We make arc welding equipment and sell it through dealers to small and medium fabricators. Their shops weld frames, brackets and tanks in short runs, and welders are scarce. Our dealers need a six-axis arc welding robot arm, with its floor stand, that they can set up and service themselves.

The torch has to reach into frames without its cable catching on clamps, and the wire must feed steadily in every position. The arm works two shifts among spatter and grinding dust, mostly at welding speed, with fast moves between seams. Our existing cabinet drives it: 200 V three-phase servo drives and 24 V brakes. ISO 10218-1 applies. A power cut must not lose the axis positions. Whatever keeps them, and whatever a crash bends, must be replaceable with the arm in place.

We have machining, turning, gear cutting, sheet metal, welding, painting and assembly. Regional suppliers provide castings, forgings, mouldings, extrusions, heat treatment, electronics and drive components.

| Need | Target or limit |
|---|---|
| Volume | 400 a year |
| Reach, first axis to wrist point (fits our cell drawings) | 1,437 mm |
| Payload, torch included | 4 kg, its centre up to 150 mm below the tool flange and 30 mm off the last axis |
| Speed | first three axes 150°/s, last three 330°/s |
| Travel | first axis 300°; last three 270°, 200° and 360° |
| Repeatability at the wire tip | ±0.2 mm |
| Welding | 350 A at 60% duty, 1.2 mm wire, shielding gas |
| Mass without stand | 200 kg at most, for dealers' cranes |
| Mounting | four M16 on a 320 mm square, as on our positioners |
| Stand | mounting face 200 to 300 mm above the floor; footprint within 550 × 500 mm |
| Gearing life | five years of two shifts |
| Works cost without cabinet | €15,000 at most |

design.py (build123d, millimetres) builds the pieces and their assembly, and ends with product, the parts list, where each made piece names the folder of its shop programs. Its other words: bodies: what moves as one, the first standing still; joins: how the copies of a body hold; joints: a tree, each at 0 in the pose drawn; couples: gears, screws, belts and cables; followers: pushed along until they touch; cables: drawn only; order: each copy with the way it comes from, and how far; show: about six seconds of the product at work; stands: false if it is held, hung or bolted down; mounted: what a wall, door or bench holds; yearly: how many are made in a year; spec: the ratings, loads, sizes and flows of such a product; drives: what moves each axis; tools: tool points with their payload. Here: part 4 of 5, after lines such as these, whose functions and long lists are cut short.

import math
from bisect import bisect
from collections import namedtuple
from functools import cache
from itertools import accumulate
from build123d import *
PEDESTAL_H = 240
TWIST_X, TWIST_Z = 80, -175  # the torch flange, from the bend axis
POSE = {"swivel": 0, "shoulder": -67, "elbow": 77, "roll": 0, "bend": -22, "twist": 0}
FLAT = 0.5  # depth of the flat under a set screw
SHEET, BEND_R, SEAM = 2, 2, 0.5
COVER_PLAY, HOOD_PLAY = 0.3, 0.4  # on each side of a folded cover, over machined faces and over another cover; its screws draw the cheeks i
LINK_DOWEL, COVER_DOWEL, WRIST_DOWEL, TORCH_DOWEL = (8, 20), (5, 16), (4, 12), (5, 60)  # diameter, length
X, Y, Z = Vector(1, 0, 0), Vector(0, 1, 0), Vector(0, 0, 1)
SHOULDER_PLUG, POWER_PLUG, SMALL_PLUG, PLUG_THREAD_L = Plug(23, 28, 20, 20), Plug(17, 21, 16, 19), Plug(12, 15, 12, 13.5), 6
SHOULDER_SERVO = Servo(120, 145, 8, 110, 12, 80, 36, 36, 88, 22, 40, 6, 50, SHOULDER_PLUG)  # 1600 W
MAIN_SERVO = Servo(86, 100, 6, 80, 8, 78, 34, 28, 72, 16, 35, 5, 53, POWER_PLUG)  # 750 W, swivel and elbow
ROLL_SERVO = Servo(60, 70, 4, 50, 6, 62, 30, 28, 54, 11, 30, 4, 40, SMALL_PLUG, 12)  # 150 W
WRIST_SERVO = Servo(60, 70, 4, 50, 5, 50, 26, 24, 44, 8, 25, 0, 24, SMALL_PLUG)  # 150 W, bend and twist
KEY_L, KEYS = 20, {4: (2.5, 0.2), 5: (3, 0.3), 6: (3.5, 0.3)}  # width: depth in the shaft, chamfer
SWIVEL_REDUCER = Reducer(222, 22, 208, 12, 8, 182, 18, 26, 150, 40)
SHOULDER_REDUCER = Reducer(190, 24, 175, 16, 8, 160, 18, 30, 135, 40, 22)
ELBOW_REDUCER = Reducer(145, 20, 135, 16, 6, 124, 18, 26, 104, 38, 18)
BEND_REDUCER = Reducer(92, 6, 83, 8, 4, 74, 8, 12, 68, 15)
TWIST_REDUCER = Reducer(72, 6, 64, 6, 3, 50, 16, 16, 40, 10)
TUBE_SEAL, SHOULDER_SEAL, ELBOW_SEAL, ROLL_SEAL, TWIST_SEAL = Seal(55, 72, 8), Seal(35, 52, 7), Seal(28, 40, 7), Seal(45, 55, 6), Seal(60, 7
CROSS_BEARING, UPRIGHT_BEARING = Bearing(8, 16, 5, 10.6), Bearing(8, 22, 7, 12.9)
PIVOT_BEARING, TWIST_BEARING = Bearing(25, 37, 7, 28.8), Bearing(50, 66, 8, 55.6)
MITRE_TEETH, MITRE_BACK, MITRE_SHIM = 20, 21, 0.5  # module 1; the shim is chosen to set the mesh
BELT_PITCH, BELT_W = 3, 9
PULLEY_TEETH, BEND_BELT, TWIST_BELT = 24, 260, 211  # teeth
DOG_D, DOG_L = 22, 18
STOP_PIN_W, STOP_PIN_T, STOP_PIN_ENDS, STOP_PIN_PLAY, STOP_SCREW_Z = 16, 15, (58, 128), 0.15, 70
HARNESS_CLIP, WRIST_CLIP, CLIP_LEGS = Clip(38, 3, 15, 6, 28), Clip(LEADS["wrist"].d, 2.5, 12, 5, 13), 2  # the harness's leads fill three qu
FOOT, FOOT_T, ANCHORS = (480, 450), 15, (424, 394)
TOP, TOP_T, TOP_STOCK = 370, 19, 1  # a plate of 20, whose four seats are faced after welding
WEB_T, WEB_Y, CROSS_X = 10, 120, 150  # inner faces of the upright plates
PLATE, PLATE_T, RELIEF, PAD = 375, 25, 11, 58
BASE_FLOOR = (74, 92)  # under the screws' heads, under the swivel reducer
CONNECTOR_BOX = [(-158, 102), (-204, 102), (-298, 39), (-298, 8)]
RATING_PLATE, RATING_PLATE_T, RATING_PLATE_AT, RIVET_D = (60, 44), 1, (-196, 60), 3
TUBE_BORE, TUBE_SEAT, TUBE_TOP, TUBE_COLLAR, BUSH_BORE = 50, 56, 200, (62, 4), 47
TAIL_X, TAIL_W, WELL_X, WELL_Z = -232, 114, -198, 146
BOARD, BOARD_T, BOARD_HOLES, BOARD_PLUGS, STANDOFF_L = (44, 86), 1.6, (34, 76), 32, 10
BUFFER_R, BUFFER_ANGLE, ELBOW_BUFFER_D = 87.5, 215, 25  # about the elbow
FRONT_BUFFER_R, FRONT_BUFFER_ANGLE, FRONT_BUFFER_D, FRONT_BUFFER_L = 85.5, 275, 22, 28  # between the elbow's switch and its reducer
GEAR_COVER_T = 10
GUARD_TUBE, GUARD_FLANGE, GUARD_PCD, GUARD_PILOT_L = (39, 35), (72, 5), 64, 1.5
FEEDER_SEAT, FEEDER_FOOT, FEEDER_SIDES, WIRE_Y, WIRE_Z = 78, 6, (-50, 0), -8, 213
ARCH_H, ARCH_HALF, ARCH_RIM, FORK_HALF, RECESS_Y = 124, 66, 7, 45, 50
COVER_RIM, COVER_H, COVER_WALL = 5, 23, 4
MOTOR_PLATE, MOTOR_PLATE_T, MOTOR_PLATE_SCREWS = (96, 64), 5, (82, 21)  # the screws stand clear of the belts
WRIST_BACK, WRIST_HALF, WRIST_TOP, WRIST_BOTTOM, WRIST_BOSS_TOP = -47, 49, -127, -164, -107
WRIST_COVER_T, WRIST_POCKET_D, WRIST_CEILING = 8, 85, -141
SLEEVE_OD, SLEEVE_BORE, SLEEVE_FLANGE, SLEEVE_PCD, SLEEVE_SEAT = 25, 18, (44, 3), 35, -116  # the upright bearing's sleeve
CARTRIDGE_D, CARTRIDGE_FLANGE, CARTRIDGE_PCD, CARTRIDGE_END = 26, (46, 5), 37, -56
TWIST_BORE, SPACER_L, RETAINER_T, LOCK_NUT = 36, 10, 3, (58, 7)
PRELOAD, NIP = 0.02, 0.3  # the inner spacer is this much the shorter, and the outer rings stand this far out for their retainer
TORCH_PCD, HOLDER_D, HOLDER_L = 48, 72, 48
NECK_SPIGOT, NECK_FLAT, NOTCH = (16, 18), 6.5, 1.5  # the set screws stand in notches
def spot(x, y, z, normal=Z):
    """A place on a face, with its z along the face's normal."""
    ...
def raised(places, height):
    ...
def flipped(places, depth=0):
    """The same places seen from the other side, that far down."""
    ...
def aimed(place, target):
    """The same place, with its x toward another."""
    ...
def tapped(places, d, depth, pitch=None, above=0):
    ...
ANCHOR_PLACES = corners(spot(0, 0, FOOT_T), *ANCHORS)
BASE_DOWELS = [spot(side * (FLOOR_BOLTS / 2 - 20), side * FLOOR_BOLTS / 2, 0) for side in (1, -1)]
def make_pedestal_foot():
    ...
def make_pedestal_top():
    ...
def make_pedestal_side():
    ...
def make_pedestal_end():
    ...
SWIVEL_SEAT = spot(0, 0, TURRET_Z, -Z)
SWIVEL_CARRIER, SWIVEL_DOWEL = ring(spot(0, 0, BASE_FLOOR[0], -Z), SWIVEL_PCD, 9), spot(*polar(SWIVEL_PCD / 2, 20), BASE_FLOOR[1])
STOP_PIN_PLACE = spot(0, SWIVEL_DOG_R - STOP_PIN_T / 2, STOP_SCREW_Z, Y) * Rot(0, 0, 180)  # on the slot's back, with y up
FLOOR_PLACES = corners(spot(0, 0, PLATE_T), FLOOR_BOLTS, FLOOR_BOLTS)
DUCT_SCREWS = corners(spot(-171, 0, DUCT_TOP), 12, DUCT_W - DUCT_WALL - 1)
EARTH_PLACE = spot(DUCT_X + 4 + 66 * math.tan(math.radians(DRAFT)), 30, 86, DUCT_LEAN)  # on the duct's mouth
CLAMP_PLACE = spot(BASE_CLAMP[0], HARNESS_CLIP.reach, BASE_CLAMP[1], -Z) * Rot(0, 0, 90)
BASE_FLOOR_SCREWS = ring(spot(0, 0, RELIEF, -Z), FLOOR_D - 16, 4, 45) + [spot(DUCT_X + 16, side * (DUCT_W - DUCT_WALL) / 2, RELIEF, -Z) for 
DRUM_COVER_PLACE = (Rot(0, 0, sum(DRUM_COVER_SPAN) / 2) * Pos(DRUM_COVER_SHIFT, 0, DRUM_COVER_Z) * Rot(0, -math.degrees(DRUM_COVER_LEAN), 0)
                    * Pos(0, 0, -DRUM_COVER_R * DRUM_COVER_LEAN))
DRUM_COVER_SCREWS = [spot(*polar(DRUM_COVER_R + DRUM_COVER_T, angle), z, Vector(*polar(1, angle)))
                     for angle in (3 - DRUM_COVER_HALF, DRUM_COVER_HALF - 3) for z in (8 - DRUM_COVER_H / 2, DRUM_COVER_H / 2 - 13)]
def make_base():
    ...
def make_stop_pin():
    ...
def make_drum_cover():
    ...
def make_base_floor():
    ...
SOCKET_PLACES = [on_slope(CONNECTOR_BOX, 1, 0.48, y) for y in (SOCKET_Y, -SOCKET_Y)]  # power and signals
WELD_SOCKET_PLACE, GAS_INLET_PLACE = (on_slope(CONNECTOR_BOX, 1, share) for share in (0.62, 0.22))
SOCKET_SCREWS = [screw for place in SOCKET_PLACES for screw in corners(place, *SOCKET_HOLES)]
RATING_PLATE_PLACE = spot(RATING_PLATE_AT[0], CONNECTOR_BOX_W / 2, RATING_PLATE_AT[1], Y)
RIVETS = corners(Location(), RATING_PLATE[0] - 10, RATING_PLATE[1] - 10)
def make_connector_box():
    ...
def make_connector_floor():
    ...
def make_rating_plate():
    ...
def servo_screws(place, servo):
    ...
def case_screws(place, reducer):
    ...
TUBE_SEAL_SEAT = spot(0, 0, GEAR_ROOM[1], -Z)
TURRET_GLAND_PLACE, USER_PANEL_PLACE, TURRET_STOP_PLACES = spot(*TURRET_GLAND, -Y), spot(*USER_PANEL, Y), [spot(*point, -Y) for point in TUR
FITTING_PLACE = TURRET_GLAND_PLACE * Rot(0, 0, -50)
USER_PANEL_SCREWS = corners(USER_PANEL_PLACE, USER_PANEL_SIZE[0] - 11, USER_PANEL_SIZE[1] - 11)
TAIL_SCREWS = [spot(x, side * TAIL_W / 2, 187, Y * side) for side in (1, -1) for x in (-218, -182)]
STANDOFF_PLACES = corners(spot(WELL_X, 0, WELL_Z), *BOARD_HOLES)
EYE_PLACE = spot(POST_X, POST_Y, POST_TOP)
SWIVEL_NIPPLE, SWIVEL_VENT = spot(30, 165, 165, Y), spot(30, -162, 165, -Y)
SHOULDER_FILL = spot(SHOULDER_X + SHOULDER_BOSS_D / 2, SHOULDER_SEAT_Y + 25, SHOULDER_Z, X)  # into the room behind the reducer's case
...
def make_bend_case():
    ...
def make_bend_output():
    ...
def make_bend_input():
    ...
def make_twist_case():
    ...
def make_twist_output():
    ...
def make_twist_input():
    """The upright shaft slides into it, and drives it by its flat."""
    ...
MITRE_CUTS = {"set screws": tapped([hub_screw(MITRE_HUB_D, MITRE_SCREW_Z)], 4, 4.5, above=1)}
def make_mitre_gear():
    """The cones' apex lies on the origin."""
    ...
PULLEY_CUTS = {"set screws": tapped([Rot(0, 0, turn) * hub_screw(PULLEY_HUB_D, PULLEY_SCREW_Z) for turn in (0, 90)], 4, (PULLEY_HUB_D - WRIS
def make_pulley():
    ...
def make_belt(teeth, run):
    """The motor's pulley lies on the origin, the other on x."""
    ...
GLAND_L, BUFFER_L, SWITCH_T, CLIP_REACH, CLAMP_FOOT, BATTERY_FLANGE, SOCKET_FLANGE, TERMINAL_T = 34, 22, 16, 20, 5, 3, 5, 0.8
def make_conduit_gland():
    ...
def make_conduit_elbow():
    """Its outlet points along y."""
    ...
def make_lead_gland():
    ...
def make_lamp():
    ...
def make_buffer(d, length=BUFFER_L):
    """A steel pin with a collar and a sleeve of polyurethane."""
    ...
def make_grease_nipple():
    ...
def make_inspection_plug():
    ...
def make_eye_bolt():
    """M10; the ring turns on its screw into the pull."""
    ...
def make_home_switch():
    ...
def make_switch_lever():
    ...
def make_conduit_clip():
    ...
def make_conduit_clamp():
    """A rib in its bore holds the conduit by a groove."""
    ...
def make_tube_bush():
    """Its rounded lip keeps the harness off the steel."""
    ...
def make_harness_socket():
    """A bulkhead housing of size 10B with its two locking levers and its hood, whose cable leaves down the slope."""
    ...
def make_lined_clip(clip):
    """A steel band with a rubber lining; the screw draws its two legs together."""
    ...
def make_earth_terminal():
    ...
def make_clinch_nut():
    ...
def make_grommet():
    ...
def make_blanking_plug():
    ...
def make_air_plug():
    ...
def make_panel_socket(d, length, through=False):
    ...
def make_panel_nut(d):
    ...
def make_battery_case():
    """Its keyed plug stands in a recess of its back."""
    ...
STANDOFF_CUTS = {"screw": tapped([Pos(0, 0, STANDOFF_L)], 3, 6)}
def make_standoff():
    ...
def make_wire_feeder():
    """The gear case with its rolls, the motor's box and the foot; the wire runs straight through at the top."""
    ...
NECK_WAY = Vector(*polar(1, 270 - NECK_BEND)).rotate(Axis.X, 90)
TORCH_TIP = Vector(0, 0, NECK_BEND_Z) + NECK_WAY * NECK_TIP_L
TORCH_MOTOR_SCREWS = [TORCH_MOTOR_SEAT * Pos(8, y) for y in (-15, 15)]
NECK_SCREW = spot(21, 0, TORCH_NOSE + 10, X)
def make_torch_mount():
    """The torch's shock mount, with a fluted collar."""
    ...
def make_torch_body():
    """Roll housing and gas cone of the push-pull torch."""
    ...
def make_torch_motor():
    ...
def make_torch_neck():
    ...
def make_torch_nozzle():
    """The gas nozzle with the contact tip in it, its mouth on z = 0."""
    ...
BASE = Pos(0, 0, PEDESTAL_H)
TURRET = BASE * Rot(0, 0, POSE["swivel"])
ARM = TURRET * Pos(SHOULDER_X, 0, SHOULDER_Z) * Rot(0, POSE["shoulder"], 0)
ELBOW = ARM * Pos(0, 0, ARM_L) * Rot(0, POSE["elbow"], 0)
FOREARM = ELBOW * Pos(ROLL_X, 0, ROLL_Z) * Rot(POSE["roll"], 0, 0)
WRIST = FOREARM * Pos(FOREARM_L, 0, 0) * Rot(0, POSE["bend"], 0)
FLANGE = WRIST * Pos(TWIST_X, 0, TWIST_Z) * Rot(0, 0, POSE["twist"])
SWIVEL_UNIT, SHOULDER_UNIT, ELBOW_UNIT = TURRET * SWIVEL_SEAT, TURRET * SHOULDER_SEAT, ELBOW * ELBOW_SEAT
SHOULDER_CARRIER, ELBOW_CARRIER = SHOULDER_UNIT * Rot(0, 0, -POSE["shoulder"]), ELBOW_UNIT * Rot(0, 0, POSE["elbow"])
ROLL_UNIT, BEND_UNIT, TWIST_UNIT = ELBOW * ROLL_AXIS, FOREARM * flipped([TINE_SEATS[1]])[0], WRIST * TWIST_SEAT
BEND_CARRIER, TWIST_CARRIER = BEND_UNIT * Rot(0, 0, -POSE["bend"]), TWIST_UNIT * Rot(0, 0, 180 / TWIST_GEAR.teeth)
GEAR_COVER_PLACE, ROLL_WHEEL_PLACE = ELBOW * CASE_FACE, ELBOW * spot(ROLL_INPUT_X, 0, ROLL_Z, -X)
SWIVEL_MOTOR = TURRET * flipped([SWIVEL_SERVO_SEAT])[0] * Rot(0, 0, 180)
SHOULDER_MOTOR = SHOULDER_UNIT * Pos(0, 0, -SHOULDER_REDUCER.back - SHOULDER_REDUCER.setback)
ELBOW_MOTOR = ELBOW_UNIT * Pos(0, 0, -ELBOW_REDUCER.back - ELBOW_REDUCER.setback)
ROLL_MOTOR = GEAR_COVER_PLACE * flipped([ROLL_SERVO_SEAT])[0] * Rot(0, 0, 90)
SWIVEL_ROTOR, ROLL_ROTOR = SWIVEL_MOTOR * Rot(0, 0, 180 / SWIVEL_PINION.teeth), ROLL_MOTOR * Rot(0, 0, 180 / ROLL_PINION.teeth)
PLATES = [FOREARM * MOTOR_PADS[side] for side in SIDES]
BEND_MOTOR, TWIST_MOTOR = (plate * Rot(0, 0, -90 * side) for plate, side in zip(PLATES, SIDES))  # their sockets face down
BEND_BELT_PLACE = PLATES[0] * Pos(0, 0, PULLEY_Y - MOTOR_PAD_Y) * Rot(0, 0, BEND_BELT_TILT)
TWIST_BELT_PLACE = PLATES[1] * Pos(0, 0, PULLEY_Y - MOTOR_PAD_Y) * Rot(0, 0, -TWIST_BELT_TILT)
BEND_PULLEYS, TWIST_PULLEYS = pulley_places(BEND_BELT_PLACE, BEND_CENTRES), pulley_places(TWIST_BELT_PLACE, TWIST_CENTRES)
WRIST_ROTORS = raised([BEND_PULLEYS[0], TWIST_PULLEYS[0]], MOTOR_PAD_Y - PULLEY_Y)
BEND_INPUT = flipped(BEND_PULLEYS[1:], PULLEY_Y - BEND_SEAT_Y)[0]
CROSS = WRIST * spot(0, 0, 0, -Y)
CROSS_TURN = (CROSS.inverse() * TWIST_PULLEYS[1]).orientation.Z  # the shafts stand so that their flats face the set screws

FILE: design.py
CROSS_SPINDLE, UPRIGHT = CROSS * Rot(0, 0, CROSS_TURN), WRIST * spot(0, 0, 0, -Z) * Rot(0, 0, 180 / MITRE_TEETH - CROSS_TURN)
TWIST_INPUT = UPRIGHT * Pos(0, 0, -WRIST_CEILING)
CROSS_BEARINGS = raised([CROSS], MITRE_BACK) + raised([CROSS], CARTRIDGE_L - CROSS_BEARING.width)
TWIST_BEARINGS = [FLANGE * Pos(0, 0, TWIST_BEARING_Z + z) for z in (TWIST_BEARING.width + SPACER_L, 0)]  # back to back
TWIST_INNER_RINGS = [TWIST_BEARINGS[0] * Pos(0, 0, -PRELOAD), TWIST_BEARINGS[1]]
SLEEVE_PLACE = WRIST * spot(0, 0, 0, -Z)
POWER_PLUGS = [motor * servo_socket(servo) * Rot(0, 0, turn) for motor, servo, turn in ((SWIVEL_MOTOR, MAIN_SERVO, 180), (ELBOW_MOTOR, MAIN_SERVO, -90))]
SHOULDER_PLUG_PLACE = SHOULDER_MOTOR * servo_socket(SHOULDER_SERVO) * Rot(0, 0, 160)
SMALL_PLUGS = [motor * servo_socket(servo) * Rot(0, 0, turn) for motor, servo, turn in ((ROLL_MOTOR, ROLL_SERVO, 160), (BEND_MOTOR, WRIST_SERVO, -120), (TWIST_MOTOR, WRIST_SERVO, -100))]
WRIST_COVER_PLACE, SERVICE_BOX_PLACE = WRIST * WRIST_UNDERSIDE, TURRET * Pos(0, SERVICE_Y)
WELD_SOCKETS = [BASE * WELD_SOCKET_PLACE, SERVICE_BOX_PLACE * TORCH_SOCKET_PLACE]
GAS_NIPPLES = [BASE * GAS_INLET_PLACE, SERVICE_BOX_PLACE * GAS_NIPPLE_PLACE]
EARTH_PLACES, CLAMP_PLACES = [BASE * EARTH_PLACE, ARM * ARM_EARTH_PLACE], [BASE * CLAMP_PLACE, TURRET * POST_CLAMP_PLACE]
TUBE_ENDS = [BASE * spot(0, 0, BASE_FLOOR[0] - TUBE_COLLAR[1], -Z), BASE * spot(0, 0, TUBE_TOP)]
FOREARM_COVERS = {side: FOREARM * spot(0, side * ARCH_HALF, 0, Y * side) for side in SIDES}
USER_SOCKET_PLACES = [TURRET * USER_PANEL_PLACE * p for p in USER_SOCKETS]
NIPPLES = [TURRET * SWIVEL_NIPPLE * Pos(0, 0, -4), ELBOW * ROLL_NIPPLE, WRIST * WRIST_NIPPLE]
PLUGS = raised([TURRET * SWIVEL_VENT, TURRET * SHOULDER_FILL, *(ARM * vent for vent in HUB_VENTS), ELBOW * ELBOW_FILL, WRIST * WRIST_VENT, ELBOW * ROLL_VENT, WRIST * MITRE_FILL,
                ELBOW * ROLL_DRAIN], -1)
DOGS = [TURRET * SWIVEL_DOG, TURRET * SHOULDER_DOG, ELBOW * ELBOW_DOG]
CLINCHED = {"Connector box": (BASE, SOCKET_SCREWS), "Turret box": (TURRET, TURRET_BOX_NUTS), "Service floor": (SERVICE_BOX_PLACE * TRAY_PLACE, TRAY_NUTS)}
CLINCH_NUTS = [(sheet, place) for sheet, (link, places) in CLINCHED.items() for place in flipped([link * p for p in places], SHEET)]
WASHER_T, SHOULDER_WASHER_T, ELBOW_WASHER_T = 1.5, 2.5, 1.6


def on(link, places, height=0):
    return [link * place for place in raised(places, height)]


def behind_flange(motor, servo):
    return flipped(servo_screws(motor, servo), servo.flange)


def on_flat(link, cuts):
    """The first set screw of a hub goes down to the flat."""
    first, *others = cuts["set screws"].places
    return on(link, [first * Pos(0, 0, -FLAT), *others])


# Every screw goes in with thread glue, and every flange of a grease room is bedded in liquid gasket; neither is drawn
CAP, BUTTON, SET = "ISO4762", "ISO7380", "ISO4026"
Screws = namedtuple("Screws", "standard d length body places")
SCREWS = {
    "Floor bolt": Screws(CAP, 16, 45, "base", on(BASE, FLOOR_PLACES, 3)),
    "Swivel carrier screw": Screws(CAP, 10, 35, "base", on(BASE, SWIVEL_CARRIER)),
    "Connector box screw": Screws(BUTTON, 5, 10, "base", on(BASE, DUCT_SCREWS, SHEET)),
    "Socket screw": Screws(CAP, 4, 10, "base", on(BASE, SOCKET_SCREWS, SOCKET_FLANGE)),
    "Earth screw": Screws(CAP, 6, 12, "base", raised(EARTH_PLACES[:1], TERMINAL_T)),
    "Arm earth screw": Screws(CAP, 6, 12, "upper arm", raised(EARTH_PLACES[1:], TERMINAL_T)),
    "Harness clamp screw": Screws(CAP, 6, 12, "base", raised(CLAMP_PLACES[:1], CLIP_LEGS)),
    "Turret clamp screw": Screws(CAP, 6, 12, "turret", raised(CLAMP_PLACES[1:], CLIP_LEGS)),
    "Wrist clip screw": Screws(CAP, 5, 10, "forearm", on(FOREARM, [WRIST_CLIP_PLACE], CLIP_LEGS)),
    "Stop screw": Screws(CAP, 6, 25, "base", on(BASE, [STOP_PIN_PLACE], STOP_PIN_T)),
    "Drum cover screw": Screws(BUTTON, 4, 8, "base", on(BASE * DRUM_COVER_PLACE, DRUM_COVER_SCREWS)),
    "Base floor screw": Screws(BUTTON, 5, 10, "base", on(BASE, BASE_FLOOR_SCREWS, SHEET)),
    "Pointer screw": Screws(BUTTON, 3, 6, "turret", on(TURRET * POINTER_PLACE, POINTER_SCREWS, SHEET)),
    "Apron screw": Screws(CAP, 5, 6, "turret", on(TURRET, APRON_SCREWS)),
    "Turret dog screw": Screws(CAP, 12, 35, "turret", raised(DOGS[:2], DOG_L)),
    "Elbow dog screw": Screws(CAP, 12, 35, "elbow housing", raised(DOGS[2:], DOG_L)),
    "Swivel case screw": Screws(CAP, 8, 35, "turret", raised(case_screws(SWIVEL_UNIT, SWIVEL_REDUCER), SWIVEL_REDUCER.flange_t)),
    "Swivel wheel screw": Screws(CAP, 6, 16, "swivel centre gear", on(TURRET * Pos(0, 0, WHEEL_Z), WHEEL_SCREWS)),
    "Swivel motor screw": Screws(CAP, 6, 20, "turret", behind_flange(SWIVEL_MOTOR, MAIN_SERVO)),
    "Swivel pinion screw": Screws(CAP, 4, 10, "swivel rotor", raised([SWIVEL_ROTOR], MAIN_SERVO.shaft_l + 0.5 + WASHER_T)),
    "Shoulder case screw": Screws(CAP, 8, 40, "turret", raised(case_screws(SHOULDER_UNIT, SHOULDER_REDUCER), SHOULDER_REDUCER.flange_t)),
    "Shoulder motor screw": Screws(CAP, 8, 22, "turret", behind_flange(SHOULDER_MOTOR, SHOULDER_SERVO)),
    "Turret box screw": Screws(BUTTON, 4, 10, "turret", on(TURRET, TAIL_SCREWS[:2], BOX_SEAT)),
    "Tail screw": Screws(BUTTON, 4, 12, "turret", on(TURRET, TAIL_SCREWS[2:], BOX_SEAT + SHEET)),
    "Service floor screw": Screws(BUTTON, 4, 6, "turret", on(SERVICE_BOX_PLACE, TRAY_SCREWS)),
    "Hood screw": Screws(BUTTON, 4, 6, "turret", on(TURRET, HOOD_SCREWS, HOOD_PLAY + SHEET)),
    "Service box screw": Screws(BUTTON, 4, 6, "turret", on(TURRET, SERVICE_SCREWS, SHEET)),
    "Battery screw": Screws(BUTTON, 4, 8, "turret", on(TURRET, BATTERY_SCREWS, BATTERY_FLANGE)),
    "Board screw": Screws(CAP, 3, 6, "turret", on(TURRET, STANDOFF_PLACES, STANDOFF_L + BOARD_T)),
    "User panel screw": Screws(BUTTON, 4, 8, "turret", on(TURRET, USER_PANEL_SCREWS, SHEET)),
    "Shoulder hub screw": Screws(CAP, 14, 35, "upper arm", on(ARM * LOWER_HUB, SHOULDER_OUTPUT, SHOULDER_WASHER_T - HUB_SINK)),
    "Elbow hub screw": Screws(CAP, 10, 40, "upper arm", on(ARM * POCKET_FLOOR, ELBOW_OUTPUT, ELBOW_WASHER_T)),
    "Small hub screw": Screws(CAP, 5, 35, "upper arm", on(ARM * POCKET_FLOOR, ELBOW_OUTPUT_SMALL)),
    "Arm hatch screw": Screws(BUTTON, 4, 8, "upper arm", on(ARM * ARM_HATCH_PLACE, ARM_HATCH_SCREWS, SHEET)),
    "Switch screw": Screws(CAP, 4, 22, "upper arm", on(ARM, SWITCH_SCREWS, SWITCH_T)),
    "Clip screw": Screws(CAP, 5, 10, "upper arm", on(ARM, CLIP_PLACES, 2)),
    "Conduit clamp screw": Screws(CAP, 6, 16, "upper arm", on(ARM, CONDUIT_CLAMP_PLACES, CLAMP_FOOT)),
    "Feeder screw": Screws(CAP, 6, 16, "elbow housing", on(ELBOW * FEEDER_PLACE, FEEDER_SCREWS, FEEDER_FOOT)),
    "Elbow case screw": Screws(CAP, 6, 32, "elbow housing", raised(case_screws(ELBOW_UNIT, ELBOW_REDUCER), ELBOW_REDUCER.flange_t)),
    "Elbow motor screw": Screws(CAP, 6, 16, "elbow housing", behind_flange(ELBOW_MOTOR, MAIN_SERVO)),
    "Roll case screw": Screws(CAP, 5, 20, "elbow housing", on(ELBOW, ROLL_BODY_SCREWS)),
    "Roll wheel screw": Screws(CAP, 3, 20, "roll input", on(ROLL_WHEEL_PLACE, ROLL_WHEEL_SCREWS)),
    "Roll motor screw": Screws(CAP, 4, 14, "elbow housing", behind_flange(ROLL_MOTOR, ROLL_SERVO)),
    "Roll pinion screw": Screws(CAP, 4, 10, "roll rotor", raised([ROLL_ROTOR], ROLL_SERVO.shaft_l + 0.5 + WASHER_T)),
    "Gear cover screw": Screws(CAP, 5, 16, "elbow housing", on(GEAR_COVER_PLACE, GEAR_COVER_SCREWS, GEAR_COVER_T - 4)),
    "Guard tube screw": Screws(CAP, 4, 14, "elbow housing", on(GEAR_COVER_PLACE, GUARD_SCREWS, GEAR_COVER_T + GUARD_FLANGE[1])),
    "Chin hatch screw": Screws(BUTTON, 4, 8, "elbow housing", on(ELBOW * CHIN_PLACE, CHIN_SCREWS, SHEET)),
    "Junction screw": Screws(BUTTON, 4, 8, "elbow housing", on(ELBOW, JUNCTION_SCREWS, BOX_SEAT)),
    "Flange screw": Screws(CAP, 4, 6, "forearm", on(FOREARM, [FLANGE_SCREW])),

    "Root screw": Screws(CAP, 5, 22, "forearm", on(FOREARM, ROOT_SCREWS, ROLL_FLANGE_T)),
    "Bend case screw": Screws(BUTTON, 4, 14, "forearm", raised(case_screws(FOREARM * TINE_SEATS[1], BEND_REDUCER), BEND_REDUCER.flange_t)),
    "Pivot cap screw": Screws(BUTTON, 4, 14, "forearm", raised(case_screws(FOREARM * TINE_SEATS[-1], BEND_REDUCER), PIVOT_T)),
    "Wrist motor screw": Screws(CAP, 4, 10, "forearm", behind_flange(BEND_MOTOR, WRIST_SERVO) + behind_flange(TWIST_MOTOR, WRIST_SERVO)),
    "Motor plate screw": Screws(CAP, 4, 12, "forearm", on(FOREARM, PAD_SCREWS, MOTOR_PLATE_T)),
    "Forearm cover screw": Screws(CAP, 4, 12, "forearm", on(FOREARM, COVER_SCREW_PLACES, COVER_RIM)),
    "Bend hub screw": Screws(CAP, 4, 20, "wrist", on(WRIST * HUB_RIGHT, BEND_OUTPUT, -BEND_SINK)),
    "Cartridge screw": Screws(CAP, 3, 12, "wrist", on(WRIST * HUB_RIGHT, CARTRIDGE_SCREWS, CARTRIDGE_FLANGE[1])),
    "Twist case screw": Screws(CAP, 3, 12, "wrist", raised(case_screws(TWIST_UNIT, TWIST_REDUCER), TWIST_REDUCER.flange_t)),
    "Sleeve screw": Screws(CAP, 3, 8, "wrist", on(WRIST * SLEEVE_FACE, SLEEVE_SCREWS, SLEEVE_FLANGE[1])),
    "Boss screw": Screws(BUTTON, 4, 6, "wrist", on(WRIST, [BOSS_SCREW])),
    "Retainer screw": Screws(CAP, 3, 8, "wrist", on(WRIST * TWIST_BEARING_SEAT, RETAINER_SCREWS, NIP + RETAINER_T)),
    "Twist pinion screw": Screws(CAP, 4, 12, "twist pinion", on(TWIST_CARRIER, TWIST_PINION_SCREWS, TWIST_REDUCER.reach - 4)),
    "Wrist cover screw": Screws(CAP, 4, 12, "wrist", on(WRIST_COVER_PLACE, WRIST_COVER_SCREWS, WRIST_COVER_T - 4)),
    "Holder screw": Screws(CAP, 4, 20, "torch", on(FLANGE, TORCH_SCREWS, 12)),
    "Torch set screw": Screws(SET, 6, 16, "torch", on(FLANGE, HOLDER_SET_SCREWS, 16 - NOTCH - (HOLDER_D - TWIST_BORE) / 2)),
    "Neck set screw": Screws(SET, 5, 16, "torch", on(FLANGE, [NECK_SCREW], 16 - NOTCH - 21 + NECK_FLAT)),
    "Torch motor screw": Screws(CAP, 4, 30, "torch", on(FLANGE, TORCH_MOTOR_SCREWS, 22)),
    "Bend motor set screw": Screws(SET, 4, 4, "bend rotor", on_flat(BEND_PULLEYS[0], PULLEY_CUTS)),
    "Bend input set screw": Screws(SET, 4, 4, "bend input", on_flat(BEND_PULLEYS[1], PULLEY_CUTS)),
    "Twist motor set screw": Screws(SET, 4, 4, "twist rotor", on_flat(TWIST_PULLEYS[0], PULLEY_CUTS)),
    "Cross pulley set screw": Screws(SET, 4, 4, "cross shaft", on_flat(TWIST_PULLEYS[1], PULLEY_CUTS)),
    "Cross gear set screw": Screws(SET, 4, 4, "cross shaft", on_flat(CROSS_SPINDLE, MITRE_CUTS)),
    "Upright gear set screw": Screws(SET, 4, 4, "upright shaft", on_flat(UPRIGHT, MITRE_CUTS))}
# Beside a round dowel or a close pilot stands a diamond pin, relieved toward it, which takes up the scatter of their distance
Dowels = namedtuple("Dowels", "size body seat places diamond", defaults=[False])  # pressed into the seat; each place is a dowel's middle
DOWELS = {
    "Base dowel": Dowels(LINK_DOWEL, "base", "Pedestal top", on(BASE, BASE_DOWELS[1:])),
    "Base diamond pin": Dowels(LINK_DOWEL, "base", "Pedestal top", on(BASE, [aimed(*BASE_DOWELS)]), diamond=True),
    "Swivel dowel": Dowels(LINK_DOWEL, "base", "Base", on(BASE, [aimed(SWIVEL_DOWEL, Location())]), diamond=True),
    "Hub dowel": Dowels(LINK_DOWEL, "upper arm", "Upper arm", on(ARM, HUB_DOWELS), diamond=True),
    "Gear cover dowel": Dowels(COVER_DOWEL, "elbow housing", "Elbow housing", on(GEAR_COVER_PLACE, GEAR_COVER_DOWELS[1:])),
    "Gear cover diamond pin": Dowels(COVER_DOWEL, "elbow housing", "Elbow housing", on(GEAR_COVER_PLACE, [aimed(*GEAR_COVER_DOWELS)]), diamond=True),
    "Roll dowel": Dowels(COVER_DOWEL, "forearm", "Forearm", on(FOREARM * ROOT_FACE, [ROLL_DOWEL]), diamond=True),
    "Bend dowel": Dowels(WRIST_DOWEL, "wrist", "Wrist body", on(WRIST, [BEND_DOWEL_SEAT * Rot(0, 0, 90)], -BEND_DOWEL_SINK), diamond=True),
    "Wrist cover dowel": Dowels(WRIST_DOWEL, "wrist", "Wrist body", on(WRIST_COVER_PLACE, WRIST_COVER_DOWELS[1:])),
    "Wrist cover diamond pin": Dowels(WRIST_DOWEL, "wrist", "Wrist body", on(WRIST_COVER_PLACE, [aimed(*WRIST_COVER_DOWELS)]), diamond=True),
    "Torch dowel": Dowels(TORCH_DOWEL, "torch", "Torch holder", on(FLANGE, [TORCH_PIN], HOLDER_L / 2 - 1))}


def each(places, piece):
    return [place * piece for place in places]


def screws(name):
    return each(SCREWS[name].places, make_screw(*SCREWS[name][:3]))


def dowels(name):
    size, *_, places, diamond = DOWELS[name]
    return each(raised(places, -size[1] / 2), (make_diamond_pin if diamond else make_dowel)(*size))


if __name__ == "__main__":
    uprights = Pos(0, 0, FOOT_T)
    assembly = Compound(children=[
        Location() * make_pedestal_foot(),  # Pedestal foot-1
        *each([uprights * spot(0, y, 0, -Y) for y in (-WEB_Y, WEB_Y + WEB_T)], make_pedestal_side()),  # Pedestal side
        *each([uprights * spot(x, 0, 0, X) for x in (CROSS_X, -CROSS_X - WEB_T)], make_pedestal_end()),  # Pedestal end
        Pos(0, 0, PEDESTAL_H - TOP_T) * make_pedestal_top(),  # Pedestal top-1
        *each(raised(ANCHOR_PLACES, -FOOT_T), make_anchor_stud()),  # Anchor stud
        *each(ANCHOR_PLACES, make_ring(50, 17, 3)),  # Anchor washer
        *each(raised(ANCHOR_PLACES, 3), make_anchor_nut()),  # Anchor nut
        BASE * make_base(),  # Base-1
        *each(on(BASE, FLOOR_PLACES), make_ring(30, 17, 3)),  # Floor washer
        BASE * make_cable_tube(),  # Cable tube-1
        *each(TUBE_ENDS, make_tube_bush()),  # Tube bush
        BASE * STOP_PIN_PLACE * make_stop_pin(),  # Stop pin-1
        BASE * DRUM_COVER_PLACE * make_drum_cover(),  # Drum cover-1
        BASE * Pos(0, 0, RELIEF - SHEET) * make_base_floor(),  # Base floor-1
        *each(EARTH_PLACES, make_earth_terminal()),  # Earth terminal
        *each(CLAMP_PLACES, make_lined_clip(HARNESS_CLIP)),  # Harness clamp
        BASE * make_connector_box(),  # Connector box-1
        BASE * Pos(0, 0, CONNECTOR_BOX[3][1]) * make_connector_floor(),  # Connector floor-1
        BASE * RATING_PLATE_PLACE * make_rating_plate(),  # Rating plate-1
        *each(on(BASE * RATING_PLATE_PLACE, RIVETS, RATING_PLATE_T), make_rivet(SHEET + RATING_PLATE_T)),  # Plate rivet
        *each([place for _, place in CLINCH_NUTS], make_clinch_nut()),  # Clinch nut
        BASE * SOCKET_PLACES[0] * make_harness_socket(),  # Harness socket-1
        BASE * SOCKET_PLACES[1] * make_harness_socket(),  # Signal socket-1
        *each(WELD_SOCKETS, make_panel_socket(24, 30)),  # Welding socket
        *each(WELD_SOCKETS, make_panel_nut(24)),  # Welding socket nut
        SWIVEL_UNIT * make_cycloid_case(SWIVEL_REDUCER),  # Swivel reducer case-1
        BASE * SWIVEL_SEAT * make_swivel_output(),  # Swivel reducer output-1
        SWIVEL_UNIT * make_centre_gear(),  # Swivel reducer input-1
        TURRET * Pos(0, 0, WHEEL_Z) * make_swivel_wheel(),  # Swivel wheel-1
        TURRET * make_turret(),  # Turret-1
        TURRET * TUBE_SEAL_SEAT * Pos(0, 0, -TUBE_SEAL.width) * make_seal(TUBE_SEAL),  # Tube seal-1
        *each([SWIVEL_MOTOR, ELBOW_MOTOR], make_servo_stator(MAIN_SERVO)),  # Main motor stator
        *each([SWIVEL_ROTOR, ELBOW_MOTOR], make_servo_rotor(MAIN_SERVO)),  # Main motor rotor
        *each([SWIVEL_MOTOR, ELBOW_MOTOR], make_servo_brake(MAIN_SERVO)),  # Main motor brake
        *each([SWIVEL_MOTOR, ELBOW_MOTOR], make_servo_encoder(MAIN_SERVO)),  # Main motor encoder
        *each([SWIVEL_ROTOR * key_seat(MAIN_SERVO), ELBOW_MOTOR * key_seat(MAIN_SERVO)], make_key(MAIN_SERVO)),  # Main motor key
        SWIVEL_ROTOR * make_swivel_pinion(),  # Swivel pinion-1
        *each(raised([SWIVEL_ROTOR], MAIN_SERVO.shaft_l + 0.5) + raised([ROLL_ROTOR], ROLL_SERVO.shaft_l + 0.5), make_ring(22, 4.3, WASHER_T)),  # Pinion washer
        *each(on(TURRET, STANDOFF_PLACES), make_standoff()),  # Standoff
        TURRET * Pos(WELL_X, 0, WELL_Z + STANDOFF_L) * make_battery_board(),  # Battery board-1
        TURRET * make_turret_box(),  # Turret box-1
        TURRET * make_motor_hood(),  # Motor hood-1
        SERVICE_BOX_PLACE * make_service_box(),  # Service box-1
        SERVICE_BOX_PLACE * TRAY_PLACE * make_service_floor(),  # Service floor-1
        *each(on(SERVICE_BOX_PLACE, DRIVER_HOLES), make_blanking_plug()),  # Blanking plug
        *each(GAS_NIPPLES, make_panel_socket(12, 12, through=True)),  # Gas nipple
        *each(GAS_NIPPLES, make_panel_nut(12)),  # Gas nipple nut
        TURRET * POINTER_PLACE * make_swivel_pointer(),  # Swivel pointer-1
        TURRET * SERVICE_PORT * make_grommet(),  # Grommet-1
        TURRET * BATTERY_PLACE * make_battery_case(),  # Battery case-1
        TURRET * BATTERY_PLACE * BATTERY_SOCKET * make_panel_socket(12, 9),  # Battery socket-1
        TURRET * BATTERY_PLACE * BATTERY_SOCKET * make_panel_nut(12),  # Battery socket nut-1
        TURRET * USER_PANEL_PLACE * make_user_panel(),  # User panel-1
        *each(USER_SOCKET_PLACES, make_panel_socket(16, 9)),  # User socket
        *each(USER_SOCKET_PLACES, make_panel_nut(16)),  # User socket nut
        TURRET * USER_PANEL_PLACE * AIR_PORT * make_air_plug(),  # Air plug-1
        TURRET * USER_PANEL_PLACE * AIR_PORT * make_panel_nut(12),  # Air plug nut-1
        TURRET * EYE_PLACE * make_eye_bolt(),  # Lifting eye-1
        *each(on(TURRET, TURRET_STOP_PLACES), make_buffer(34)),  # Shoulder buffer
        TURRET * FITTING_PLACE * make_conduit_elbow(),  # Conduit elbow-1
        *each(NIPPLES, make_grease_nipple()),  # Grease nipple
        *each(PLUGS, make_screw(SET, 6, 6)),  # Grease plug
        *each(DOGS, make_ring(DOG_D, 12.5, DOG_L)),  # Dog sleeve
        SHOULDER_UNIT * Pos(0, 0, -SHOULDER_REDUCER.back - 2 - SHOULDER_SEAL.width) * make_seal(SHOULDER_SEAL),  # Shoulder seal-1
        SHOULDER_UNIT * make_cycloid_case(SHOULDER_REDUCER),  # Shoulder reducer case-1
        SHOULDER_CARRIER * make_coaxial_output(SHOULDER_REDUCER, SHOULDER_SEAL, SHOULDER_OUTPUT_CUTS),  # Shoulder reducer output-1
        SHOULDER_UNIT * make_input_gear(SHOULDER_REDUCER, SHOULDER_SEAL, SHOULDER_SERVO),  # Shoulder reducer input-1
        SHOULDER_MOTOR * make_servo_stator(SHOULDER_SERVO),  # Shoulder motor stator-1
        SHOULDER_MOTOR * make_servo_rotor(SHOULDER_SERVO),  # Shoulder motor rotor-1
        SHOULDER_MOTOR * make_servo_brake(SHOULDER_SERVO),  # Shoulder motor brake-1
        SHOULDER_MOTOR * make_servo_encoder(SHOULDER_SERVO),  # Shoulder motor encoder-1
        SHOULDER_MOTOR * key_seat(SHOULDER_SERVO) * make_key(SHOULDER_SERVO),  # Shoulder motor key-1
        SHOULDER_PLUG_PLACE * make_motor_plug(SHOULDER_PLUG),  # Shoulder motor plug-1
        *each(POWER_PLUGS, make_motor_plug(POWER_PLUG)),  # Motor plug
        *each(SMALL_PLUGS, make_motor_plug(SMALL_PLUG)),  # Small motor plug
        ARM * make_upper_arm(),  # Upper arm-1
        ARM * ARM_HATCH_PLACE * make_arm_hatch(),  # Arm hatch-1
        *each(on(ARM, SWITCH_PLACES), make_home_switch()),  # Home switch
        *each(on(ARM, SWITCH_PLACES), make_switch_lever()),  # Home switch lever
        *each(on(ARM * LOWER_HUB, SHOULDER_OUTPUT, -HUB_SINK), make_ring(24, 15, SHOULDER_WASHER_T)),  # Shoulder hub washer
        *each(on(ARM * POCKET_FLOOR, ELBOW_OUTPUT), make_ring(18, 10.5, ELBOW_WASHER_T)),  # Elbow hub washer
        ARM * ARM_BUFFER_PLACE * make_buffer(ELBOW_BUFFER_D),  # Elbow buffer-1
        ARM * FRONT_BUFFER_PLACE * make_buffer(FRONT_BUFFER_D, FRONT_BUFFER_L),  # Elbow front buffer-1
        *each(on(ARM, CLIP_PLACES), make_conduit_clip()),  # Conduit clip
        *each(on(ARM, CONDUIT_CLAMP_PLACES), make_conduit_clamp()),  # Conduit clamp
        ELBOW * make_elbow_housing(),  # Elbow housing-1
        ELBOW_UNIT * Pos(0, 0, -ELBOW_REDUCER.back - 2 - ELBOW_SEAL.width) * make_seal(ELBOW_SEAL),  # Elbow seal-1
        ELBOW_UNIT * make_cycloid_case(ELBOW_REDUCER),  # Elbow reducer case-1
        ELBOW_CARRIER * make_coaxial_output(ELBOW_REDUCER, ELBOW_SEAL, ELBOW_OUTPUT_CUTS),  # Elbow reducer output-1
        ELBOW_UNIT * make_input_gear(ELBOW_REDUCER, ELBOW_SEAL, MAIN_SERVO),  # Elbow reducer input-1
        ROLL_UNIT * make_roll_case(),  # Roll reducer case-1
        ROLL_UNIT * Rot(0, 0, POSE["roll"]) * make_roll_output(),  # Roll reducer output-1
        ROLL_UNIT * make_roll_input(),  # Roll reducer input-1
        ROLL_WHEEL_PLACE * make_roll_wheel(),  # Roll wheel-1
        GEAR_COVER_PLACE * make_roll_gear_cover(),  # Roll gear cover-1
        GEAR_COVER_PLACE * flipped([COVER_TOP], ROLL_SEAL_DEPTH - ROLL_SEAL.width)[0] * make_seal(ROLL_SEAL),  # Roll seal-1
        ROLL_MOTOR * make_servo_stator(ROLL_SERVO),  # Roll motor stator-1
        ROLL_ROTOR * make_servo_rotor(ROLL_SERVO),  # Roll motor rotor-1
        ROLL_MOTOR * make_servo_brake(ROLL_SERVO),  # Roll motor brake-1
        ROLL_MOTOR * make_servo_encoder(ROLL_SERVO),  # Roll motor encoder-1
        ROLL_ROTOR * key_seat(ROLL_SERVO) * make_key(ROLL_SERVO),  # Roll motor key-1
        ROLL_ROTOR * make_roll_pinion(),  # Roll pinion-1
        GEAR_COVER_PLACE * COVER_TOP * make_guard_tube(),  # Guard tube-1
        ELBOW * PLUG_PLACE * make_inspection_plug(),  # Inspection plug-1
        ELBOW * CHIN_PLACE * make_chin_hatch(),  # Chin hatch-1
        ELBOW * Pos(0, JUNCTION_Y) * make_junction_cover(),  # Junction cover-1
        ELBOW * ELBOW_GLAND_PLACE * make_conduit_gland(),  # Conduit gland-1
        *each(on(ELBOW, LEAD_GLANDS), make_lead_gland()),  # Lead gland
        ELBOW * LAMP_PLACE * make_lamp(),  # Servo lamp-1
        ELBOW * make_wire_feeder(),  # Wire feeder-1
        FOREARM * make_forearm(),  # Forearm-1
        FOREARM * WRIST_CLIP_PLACE * make_lined_clip(WRIST_CLIP),  # Wrist lead clip-1
        FOREARM_COVERS[1] * make_left_forearm_cover(),  # Left forearm cover-1
        FOREARM_COVERS[-1] * make_right_forearm_cover(),  # Right forearm cover-1
        *each(PLATES, make_motor_plate()),  # Motor plate
        *each([BEND_MOTOR, TWIST_MOTOR], make_servo_stator(WRIST_SERVO)),  # Wrist motor stator
        *each(WRIST_ROTORS, make_servo_rotor(WRIST_SERVO)),  # Wrist motor rotor
        *each([BEND_MOTOR, TWIST_MOTOR], make_servo_brake(WRIST_SERVO)),  # Wrist motor brake
        *each([BEND_MOTOR, TWIST_MOTOR], make_servo_encoder(WRIST_SERVO)),  # Wrist motor encoder
        *each([BEND_PULLEYS[0], *TWIST_PULLEYS, BEND_PULLEYS[1]], make_pulley()),  # Small pulley
        BEND_BELT_PLACE * make_belt(BEND_BELT, BEND_CENTRES),  # Bend belt-1
        TWIST_BELT_PLACE * make_belt(TWIST_BELT, TWIST_CENTRES),  # Twist belt-1
        BEND_UNIT * make_bend_case(),  # Bend reducer case-1
        BEND_CARRIER * make_bend_output(),  # Bend reducer output-1
        BEND_INPUT * make_bend_input(),  # Bend reducer input-1
        FOREARM * TINE_SEATS[-1] * make_pivot_cap(),  # Pivot cap-1
        CROSS * Pos(0, 0, CARTRIDGE_L - PIVOT_BEARING.width) * make_outer_ring(PIVOT_BEARING),  # Pivot bearing outer-1
        CROSS * Pos(0, 0, CARTRIDGE_L - PIVOT_BEARING.width) * make_inner_ring(PIVOT_BEARING),  # Pivot bearing inner-1
        WRIST * make_wrist_body(),  # Wrist body-1
        CROSS * make_bevel_cartridge(),  # Bevel cartridge-1
        *each(CROSS_BEARINGS, make_outer_ring(CROSS_BEARING)),  # Cross bearing outer
        *each(CROSS_BEARINGS, make_inner_ring(CROSS_BEARING)),  # Cross bearing inner

        CROSS_SPINDLE * make_cross_shaft(),  # Cross shaft-1
        *each([CROSS_SPINDLE, UPRIGHT], make_mitre_gear()),  # Mitre gear
        UPRIGHT * Rot(180, 0, 0) * make_upright_shaft(),  # Upright shaft-1
        SLEEVE_PLACE * make_bearing_sleeve(),  # Bearing sleeve-1
        UPRIGHT * Pos(0, 0, MITRE_BACK) * make_ring(14, 8.1, MITRE_SHIM),  # Mitre shim-1
        UPRIGHT * Pos(0, 0, UPRIGHT_SEAT) * make_outer_ring(UPRIGHT_BEARING),  # Upright bearing outer-1
        UPRIGHT * Pos(0, 0, UPRIGHT_SEAT) * make_inner_ring(UPRIGHT_BEARING),  # Upright bearing inner-1
        TWIST_UNIT * make_twist_case(),  # Twist reducer case-1
        TWIST_CARRIER * make_twist_output(),  # Twist reducer output-1
        TWIST_INPUT * make_twist_input(),  # Twist reducer input-1
        TWIST_CARRIER * Pos(0, 0, TWIST_REDUCER.reach) * make_twist_pinion(),  # Twist pinion-1
        *each(TWIST_BEARINGS, make_outer_ring(TWIST_BEARING)),  # Twist bearing outer
        *each(TWIST_INNER_RINGS, make_inner_ring(TWIST_BEARING)),  # Twist bearing inner
        TWIST_BEARINGS[1] * Pos(0, 0, TWIST_BEARING.width) * make_outer_spacer(),  # Outer spacer-1
        TWIST_BEARINGS[1] * Pos(0, 0, TWIST_BEARING.width) * make_inner_spacer(),  # Inner spacer-1
        WRIST * TWIST_BEARING_SEAT * Pos(0, 0, NIP) * make_bearing_retainer(),  # Bearing retainer-1
        FLANGE * make_twist_shaft(),  # Twist shaft-1
        FLANGE * Pos(0, 0, TWIST_THREAD[0] - PRELOAD) * make_lock_nut(),  # Lock nut-1
        WRIST_COVER_PLACE * make_wrist_cover(),  # Wrist cover-1
        WRIST * Pos(TWIST_X, 0, WRIST_BOTTOM - WRIST_COVER_T) * make_seal(TWIST_SEAL),  # Twist seal-1
        FLANGE * make_torch_holder(),  # Torch holder-1
        FLANGE * make_torch_mount(),  # Torch mount-1
        FLANGE * make_torch_body(),  # Torch body-1
        FLANGE * make_torch_motor(),  # Torch motor-1
        FLANGE * make_torch_neck(),  # Torch neck-1
        FLANGE * spot(*TORCH_TIP, NECK_WAY) * make_torch_nozzle(),  # Torch nozzle-1
        *screws("Floor bolt"),  # Floor bolt
        *screws("Swivel carrier screw"),  # Swivel carrier screw
        *screws("Connector box screw"),  # Connector box screw
        *screws("Socket screw"),  # Socket screw
        *screws("Earth screw"),  # Earth screw
        *screws("Harness clamp screw"),  # Harness clamp screw
        *screws("Turret dog screw"),  # Turret dog screw
        *screws("Elbow dog screw"),  # Elbow dog screw
        *screws("Swivel case screw"),  # Swivel case screw
        *screws("Swivel wheel screw"),  # Swivel wheel screw
        *screws("Swivel motor screw"),  # Swivel motor screw
        *screws("Swivel pinion screw"),  # Swivel pinion screw
        *screws("Shoulder case screw"),  # Shoulder case screw
        *screws("Shoulder motor screw"),  # Shoulder motor screw
        *screws("Turret box screw"),  # Turret box screw
        *screws("Hood screw"),  # Hood screw
        *screws("Service box screw"),  # Service box screw
        *screws("Battery screw"),  # Battery screw
        *screws("Board screw"),  # Board screw
        *screws("User panel screw"),  # User panel screw
        *screws("Shoulder hub screw"),  # Shoulder hub screw
        *screws("Elbow hub screw"),  # Elbow hub screw
        *screws("Small hub screw"),  # Small hub screw
        *screws("Arm hatch screw"),  # Arm hatch screw
        *screws("Switch screw"),  # Switch screw
        *screws("Clip screw"),  # Clip screw
        *screws("Elbow case screw"),  # Elbow case screw
        *screws("Elbow motor screw"),  # Elbow motor screw
        *screws("Roll case screw"),  # Roll case screw
        *screws("Roll wheel screw"),  # Roll wheel screw
        *screws("Roll motor screw"),  # Roll motor screw
        *screws("Roll pinion screw"),  # Roll pinion screw
        *screws("Gear cover screw"),  # Gear cover screw
        *screws("Guard tube screw"),  # Guard tube screw
        *screws("Chin hatch screw"),  # Chin hatch screw
        *screws("Junction screw"),  # Junction screw
        *screws("Root screw"),  # Root screw
        *screws("Bend case screw"),  # Bend case screw
        *screws("Pivot cap screw"),  # Pivot cap screw
        *screws("Wrist motor screw"),  # Wrist motor screw
        *screws("Motor plate screw"),  # Motor plate screw
        *screws("Forearm cover screw"),  # Forearm cover screw
        *screws("Bend hub screw"),  # Bend hub screw
        *screws("Cartridge screw"),  # Cartridge screw
        *screws("Twist case screw"),  # Twist case screw
        *screws("Retainer screw"),  # Retainer screw
        *screws("Twist pinion screw"),  # Twist pinion screw
        *screws("Wrist cover screw"),  # Wrist cover screw
        *screws("Holder screw"),  # Holder screw
        *screws("Torch set screw"),  # Torch set screw
        *screws("Torch motor screw"),  # Torch motor screw
        *screws("Bend motor set screw"),  # Bend motor set screw
        *screws("Bend input set screw"),  # Bend input set screw
        *screws("Twist motor set screw"),  # Twist motor set screw
        *screws("Cross pulley set screw"),  # Cross pulley set screw
        *screws("Cross gear set screw"),  # Cross gear set screw
        *screws("Upright gear set screw"),  # Upright gear set screw
        *screws("Arm earth screw"),  # Arm earth screw
        *screws("Turret clamp screw"),  # Turret clamp screw
        *screws("Pointer screw"),  # Pointer screw
        *screws("Apron screw"),  # Apron screw
        *screws("Tail screw"),  # Tail screw
        *screws("Service floor screw"),  # Service floor screw
        *screws("Conduit clamp screw"),  # Conduit clamp screw
        *screws("Feeder screw"),  # Feeder screw
        *screws("Sleeve screw"),  # Sleeve screw
        *screws("Boss screw"),  # Boss screw
        *screws("Neck set screw"),  # Neck set screw
        *screws("Wrist clip screw"),  # Wrist clip screw
        *screws("Stop screw"),  # Stop screw
        *screws("Drum cover screw"),  # Drum cover screw
        *screws("Base floor screw"),  # Base floor screw
        *screws("Flange screw"),  # Flange screw
        *dowels("Base dowel"),  # Base dowel
        *dowels("Base diamond pin"),  # Base diamond pin
        *dowels("Swivel dowel"),  # Swivel dowel
        *dowels("Hub dowel"),  # Hub dowel
        *dowels("Gear cover dowel"),  # Gear cover dowel
        *dowels("Gear cover diamond pin"),  # Gear cover diamond pin
        *dowels("Roll dowel"),  # Roll dowel
        *dowels("Bend dowel"),  # Bend dowel
        *dowels("Wrist cover dowel"),  # Wrist cover dowel
        *dowels("Wrist cover diamond pin"),  # Wrist cover diamond pin
        *dowels("Torch dowel"),  # Torch dowel
    ])


# ================================================================ the product
WHITE, GREY, STAND, BLACK, EARTH_LEAD = "#ebebe8 paint", "#3b3e42 paint", "#5a4e42 paint", "#18181a plastic", "#a9b820 plastic"
IRON, A356, BAR_AL, PLATE_STEEL, SHEET_STEEL, GEAR_STEEL = "cast iron", "aluminium A356", "aluminium 6061-T6", "mild steel S235", "steel DC01", "case-hardening steel 16MnCr5"
MADE = {
    "Pedestal foot": (PLATE_STEEL, "#242424 paint"), "Pedestal side": (PLATE_STEEL, STAND), "Pedestal end": (PLATE_STEEL, STAND), "Pedestal top": (PLATE_STEEL, STAND),
    "Base": (IRON, GREY), "Cable tube": ("steel C45", "blackened steel"), "Connector box": (SHEET_STEEL, GREY), "Connector floor": (SHEET_STEEL, GREY),
    "Base floor": (SHEET_STEEL, GREY), "Drum cover": (SHEET_STEEL, GREY),
    "Rating plate": ("stainless steel 304", "steel"), "Stop pin": ("structural steel S355", "blackened steel"), "Swivel pointer": (SHEET_STEEL, "zinc steel"),
    "Turret": (IRON, GREY), "Turret box": (SHEET_STEEL, GREY), "Motor hood": (SHEET_STEEL, GREY), "Service box": (SHEET_STEEL, GREY), "Service floor": (SHEET_STEEL, GREY),
    "User panel": (SHEET_STEEL, "black paint"), "Battery board": ("FR4", "green plastic"),
    "Swivel wheel": (GEAR_STEEL, "steel"), "Swivel pinion": (GEAR_STEEL, "steel"),
    "Upper arm": (A356, WHITE), "Arm hatch": (SHEET_STEEL, WHITE),
    "Elbow housing": (A356, WHITE), "Roll gear cover": (BAR_AL, WHITE), "Chin hatch": (SHEET_STEEL, WHITE), "Junction cover": (SHEET_STEEL, WHITE),
    "Roll wheel": (GEAR_STEEL, "steel"), "Roll pinion": (GEAR_STEEL, "steel"), "Guard tube": ("acetal (POM)", "white plastic"),
    "Forearm": (A356, WHITE), "Left forearm cover": (A356, WHITE), "Right forearm cover": (A356, WHITE), "Motor plate": (PLATE_STEEL, "zinc steel"), "Pivot cap": (BAR_AL, "aluminium"),
    "Wrist body": (A356, WHITE), "Wrist cover": (BAR_AL, WHITE), "Bevel cartridge": ("steel C45", "steel"), "Cross shaft": ("alloy steel 42CrMo4", "steel"), "Upright shaft": ("alloy steel 42CrMo4", "steel"),
    "Bearing sleeve": ("steel C45", "steel"), "Twist pinion": ("alloy steel 42CrMo4", "steel"), "Twist shaft": ("alloy steel 42CrMo4", "steel"), "Inner spacer": ("steel C45", "steel"), "Outer spacer": ("steel C45", "steel"),
    "Bearing retainer": (SHEET_STEEL, "zinc steel"), "Torch holder": (BAR_AL, "black paint")}


def threads(cuts, male=False):
    return [{"male": male, "d": cut.size, "pitch": cut.more, "from": list(place.position), "to": list((place * Pos(0, 0, -cut.depth)).position)}
            for cut in cuts.values() if cut.kind == "tap" for place in cut.places]


def thread(male, d, pitch, start, end):
    return [{"male": male, "d": d, "pitch": pitch, "from": [0, 0, start], "to": [0, 0, end]}]


def bought(name, material, finish, grams, tapped_holes=None, **more):
    return {"bought": name, "material": material, "finish": finish, "grams": round(grams, 1), **({"threads": tapped_holes} if tapped_holes else {}), **more}


MOTORS = {"Main": (750, 2.39), "Shoulder": (1600, 5.09), "Roll": (150, 0.48), "Wrist": (150, 0.48)}  # W, rated N m; three times that at peak
IN_GREASE = ("Main", "Roll")  # the faces of the swivel's and the roll's motors close a grease room, so they have their maker's oil seal


def servo_pieces(name, servo, grams, finishes):
    watts, torque = MOTORS[name]
    sold = f"AC servo motor 200 V {watts} W, {torque} N m at 3000 rpm, 5000 rpm at most, flange {servo.side}, with absolute encoder and 24 V spring brake of {1.5 * torque:.1f} N m"
    sold += ", oil-tight at the shaft" if name in IN_GREASE else ""
    parts = zip(("stator", "rotor", "brake", "encoder"), (0.52, 0.2, 0.22, 0.06), (finishes[0], "steel", *finishes[1:]))
    cut = {"rotor": threads(shaft_end_cuts(servo)), "encoder": threads({"socket": tapped(raised([servo_socket(servo)], PLUG_THREAD_L), servo.plug.thread, PLUG_THREAD_L, 1)}, male=True)}
    return {f"{name} motor {part}": bought(sold, "steel", finish, grams * share, cut.get(part)) for part, share, finish in parts}


def reducer_pieces(name, sold, grams, finish="steel", cuts=({}, {}, {})):
    return {f"{name} reducer {part}": bought(sold, "bearing steel", finish if part == "case" else "steel", mass, threads(holes)) for part, mass, holes in zip(("case", "output", "input"), grams, cuts)}


def seal_piece(seal, grams):
    return bought(f"rotary shaft seal {seal.shaft} x {seal.bore} x {seal.width}, type A, nbr", "rubber NBR", "black rubber", grams)


PIECES = {
    **{name: {"folder": name.lower().replace(" ", "_"), "material": material, "finish": finish} for name, (material, finish) in MADE.items()},
    **{name: {"bought": f"{s.standard} M{s.d}x{s.length}", "finish": "blackened steel" if name == "Floor bolt" else "zinc steel"} for name, s in SCREWS.items()},
    **{name: {"bought": "ISO2338 {}x{}".format(*pins.size), "finish": "ground steel"} for name, pins in DOWELS.items() if not pins.diamond},
    **{name: bought("hardened diamond locating pin {} x {}, straight, shank m6, head e7".format(*pins.size), "steel", "ground steel", 0.0045 * pins.size[0] ** 2 * pins.size[1])
       for name, pins in DOWELS.items() if pins.diamond},
    **servo_pieces("Main", MAIN_SERVO, 3800, ("aluminium",) * 3), **servo_pieces("Shoulder", SHOULDER_SERVO, 7200, ("#252527 paint",) * 3),
    **servo_pieces("Roll", ROLL_SERVO, 1500, ("black paint", "aluminium", "aluminium")), **servo_pieces("Wrist", WRIST_SERVO, 1100, ("black paint", "aluminium", BLACK)),
    **reducer_pieces("Swivel", "hollow cycloidal reducer, size 50, 32.54 to 1, 490 N m, with main bearings and centre gear", (5200, 8500, 900), cuts=({}, SWIVEL_OUTPUT_CUTS, CENTRE_GEAR_CUTS)),
    **reducer_pieces("Shoulder", "two-stage cycloidal reducer, size 40, 121 to 1, 572 N m at 5 rpm and 412 at 15, with main bearings and input gear", (3200, 5800, 300), WHITE, ({}, SHOULDER_OUTPUT_CUTS, {})),
    **reducer_pieces("Elbow", "two-stage cycloidal reducer, size 20, 121 to 1, 231 N m at 5 rpm and 167 at 15, with main bearings and input gear", (1600, 2900, 200), WHITE, ({}, ELBOW_OUTPUT_CUTS, {})),
    **reducer_pieces("Roll", "strain wave reducer, large-bore unit 25, 50 to 1, 35 N m mean load and 22 at 2000 rpm, bore 41, with crossed roller bearing", (750, 1000, 450), cuts=(ROLL_CASE_CUTS, {}, ROLL_INPUT_CUTS)),
    **reducer_pieces("Bend", "strain wave reducer, flat unit 20, 80 to 1, 24 N m, with crossed roller bearing", (300, 240, 110), cuts=({}, BEND_OUTPUT_CUTS, {})),
    **reducer_pieces("Twist", "strain wave reducer, unit 14, 50 to 1, 5.4 N m, with output bearing", (160, 130, 50), cuts=({}, TWIST_OUTPUT_CUTS, {})),
    **{f"{name} bearing {part}": {"bought": f"BEARING {number}"} for name, number in (("Cross", 688), ("Upright", 608), ("Pivot", 6805)) for part in ("outer", "inner")},
    **{f"Twist bearing {part}": bought("thin section angular contact bearing 50 x 66 x 8, sealed, for use in pairs, 5 kN", "bearing steel", "ground steel", grams) for part, grams in (("outer", 42), ("inner", 27))},
    "Tube seal": seal_piece(TUBE_SEAL, 37), "Shoulder seal": seal_piece(SHOULDER_SEAL, 18), "Elbow seal": seal_piece(ELBOW_SEAL, 10), "Roll seal": seal_piece(ROLL_SEAL, 9), "Twist seal": seal_piece(TWIST_SEAL, 14),
    **{f"{name} motor key": bought(f"parallel key DIN6885 A {servo.key} x {servo.key} x {KEY_L}, steel C45", "steel C45", "steel", 0.148 * servo.key ** 2) for name, servo in (("Main", MAIN_SERVO), ("Shoulder", SHOULDER_SERVO), ("Roll", ROLL_SERVO))},
    "Pinion washer": bought("shaft end washer 4.3 x 22 x 1.5", "steel", "zinc steel", 4.3),
    "Small pulley": bought("timing pulley HTD 3M, 24 teeth, 9 mm belt, bore 8", "aluminium 6061", "aluminium", 14, threads(PULLEY_CUTS)),
    **{f"{name} belt": bought(f"timing belt round-tooth 3 mm, 9 wide, endless, {teeth * BELT_PITCH} long, {teeth} teeth", "rubber", "black rubber", 0.06 * teeth, flexible=True) for name, teeth in (("Bend", BEND_BELT), ("Twist", TWIST_BELT))},
    "Mitre gear": bought("hardened mitre gear, module 1, 20 teeth, bore 8", "alloy steel", "blackened steel", 15, threads(MITRE_CUTS)),
    "Mitre shim": bought("shim ring DIN988 8 x 14 x 0.5", "steel", "steel", 0.4),
    "Lock nut": bought("slim lock nut M50 x 1.5", "steel", "blackened steel", 36, thread(False, TWIST_BEARING.bore, 1.5, 0, LOCK_NUT[1])),
    "Anchor stud": bought("floor anchor M16, its end above the floor", "steel", "zinc steel", 110, thread(True, 16, 2, 70, 0)),
    "Anchor washer": bought("large washer ISO7093 M16", "steel", "zinc steel", 41), "Anchor nut": {"bought": "ISO4032 M16", "finish": "zinc steel"}, "Floor washer": {"bought": "ISO7089 M16", "finish": "blackened steel"},
    "Harness socket": bought("heavy-duty connector, size 10B, modular, 3 poles of 400 V 40 A, 16 of 400 V 16 A and earth, keyed, with hood and two levers", "aluminium", "#a9abad paint", 380),
    "Signal socket": bought("heavy-duty connector, size 10B, 75 signal poles of 50 V 5 A, screened, keyed, with hood and two levers", "aluminium", "#a9abad paint", 360),
    **{name: bought(f"angled motor plug M{plug.thread} x 1, keyed, for 400 V {amps} A, brake and encoder", "zinc", BLACK, grams, thread(False, plug.thread, 1, 0, PLUG_THREAD_L + 1))
       for name, plug, amps, grams in (("Shoulder motor plug", SHOULDER_PLUG, 30, 85), ("Motor plug", POWER_PLUG, 20, 40), ("Small motor plug", SMALL_PLUG, 6, 16))},
    "Tube bush": bought(f"push-in cable bush for a bore of {TUBE_BORE}, clear bore {BUSH_BORE}, polyamide", "PA6", BLACK, 5.2),
    "Plate rivet": {"bought": f"RIVET {RIVET_D}x{SHEET + RATING_PLATE_T}", "finish": "aluminium"},
    "Blanking plug": bought("rubber blanking grommet for a 9 mm hole, 2 mm panel", "rubber", "black rubber", 0.6, flexible=True),
    "Air plug": bought("blanking plug M12 x 1 with a square head, for the port of a user's air line", "brass", "brass", 35, thread(True, 12, 1, 0, -SHEET - 8)),
    "Wire feeder": bought("robot wire feeder 24 V 100 W with four rolls, encoder and gas valve, for wire of 0.8 to 1.6, insulated, with connections for 350 A, gas and control", "aluminium", "#26282c paint", 4500),
    "Conduit clamp": bought("ribbed conduit clamp 34, polyamide, with a foot for M6", "PA6", BLACK, 11),
    "Earth terminal": bought("earth ring terminal for a screw of 6, toothed, 2.5 mm2", "copper", "nickel", 1.5),
    **{name: bought(f"split cable clamp of steel band with rubber lining, closing on {clip.d}, for M{clip.screw}", "steel", "zinc steel", grams)
       for name, clip, grams in (("Harness clamp", HARNESS_CLIP, 28), ("Wrist lead clip", WRIST_CLIP, 7))},
    "Clinch nut": {"bought": "CLINCH M4", "finish": "zinc steel"},
    "Grommet": bought("rubber grommet for a 35 mm hole, 35 x 28, 4 mm panel", "rubber", "black rubber", 6, flexible=True),
    "Grease plug": bought("taper socket plug M6 x 1", "steel", "zinc steel", 1, thread(True, 6, 1, 0, -6)),  # at the shoulder and the elbow a nipple takes its place for greasing
    "Dog sleeve": bought("hardened spacer bush 12.5 x 22 x 18", "steel", "blackened steel", 36),
    "Shoulder hub washer": bought("hardened small washer 15 x 24 x 2.5", "steel", "zinc steel", 5.4), "Elbow hub washer": bought("hardened small washer 10.5 x 18 x 1.6", "steel", "zinc steel", 2.1),
    "Welding socket": bought("insulated welding cable panel socket 400 A, with a way for gas", "brass", BLACK, 110, thread(True, 24, 1.5, 0, -SHEET - 10)),
    "Welding socket nut": bought("panel nut M24 x 1.5", "brass", "brass", 7, thread(False, 24, 1.5, -SHEET, -SHEET - 3)),
    "User socket": bought("round signal socket, 8 poles, 30 V 2 A, thread M16", "brass", BLACK, 18, thread(True, 16, 1.5, 0, -SHEET - 10)),
    "User socket nut": bought("panel nut M16 x 1.5", "brass", "nickel", 4, thread(False, 16, 1.5, -SHEET, -SHEET - 3)),
    "Battery case": bought("encoder battery pack, lithium 3.6 V 8 Ah, with fuse and keyed plug", "ABS", GREY, 130),
    "Battery socket": bought("round panel socket, 2 poles, keyed, 30 V 2 A, thread M12", "brass", BLACK, 12, thread(True, 12, 1, 0, -SHEET - 10)),
    "Standoff": bought("hexagon standoff M3 x 10, male and female", "brass", "brass", 2, threads(STANDOFF_CUTS) + thread(True, 3, 0.5, 0, -5)),
    "Lifting eye": bought("rotating eye bolt M10, class 10.9, 400 kg in any direction, forged, black", "steel", "blackened steel", 110, thread(True, 10, 1.5, 0, -17)),
    "Shoulder buffer": bought("stop pin M12, class 10.9, with collar and buffer sleeve 34 x 22", "steel", "black rubber", 95, thread(True, 12, 1.75, 0, -18)),
    "Elbow buffer": bought("stop pin M12, class 10.9, with collar and buffer sleeve 25 x 22", "steel", "#dededa plastic", 62, thread(True, 12, 1.75, 0, -18)),  # the elbow's dog meets it at -183 degrees
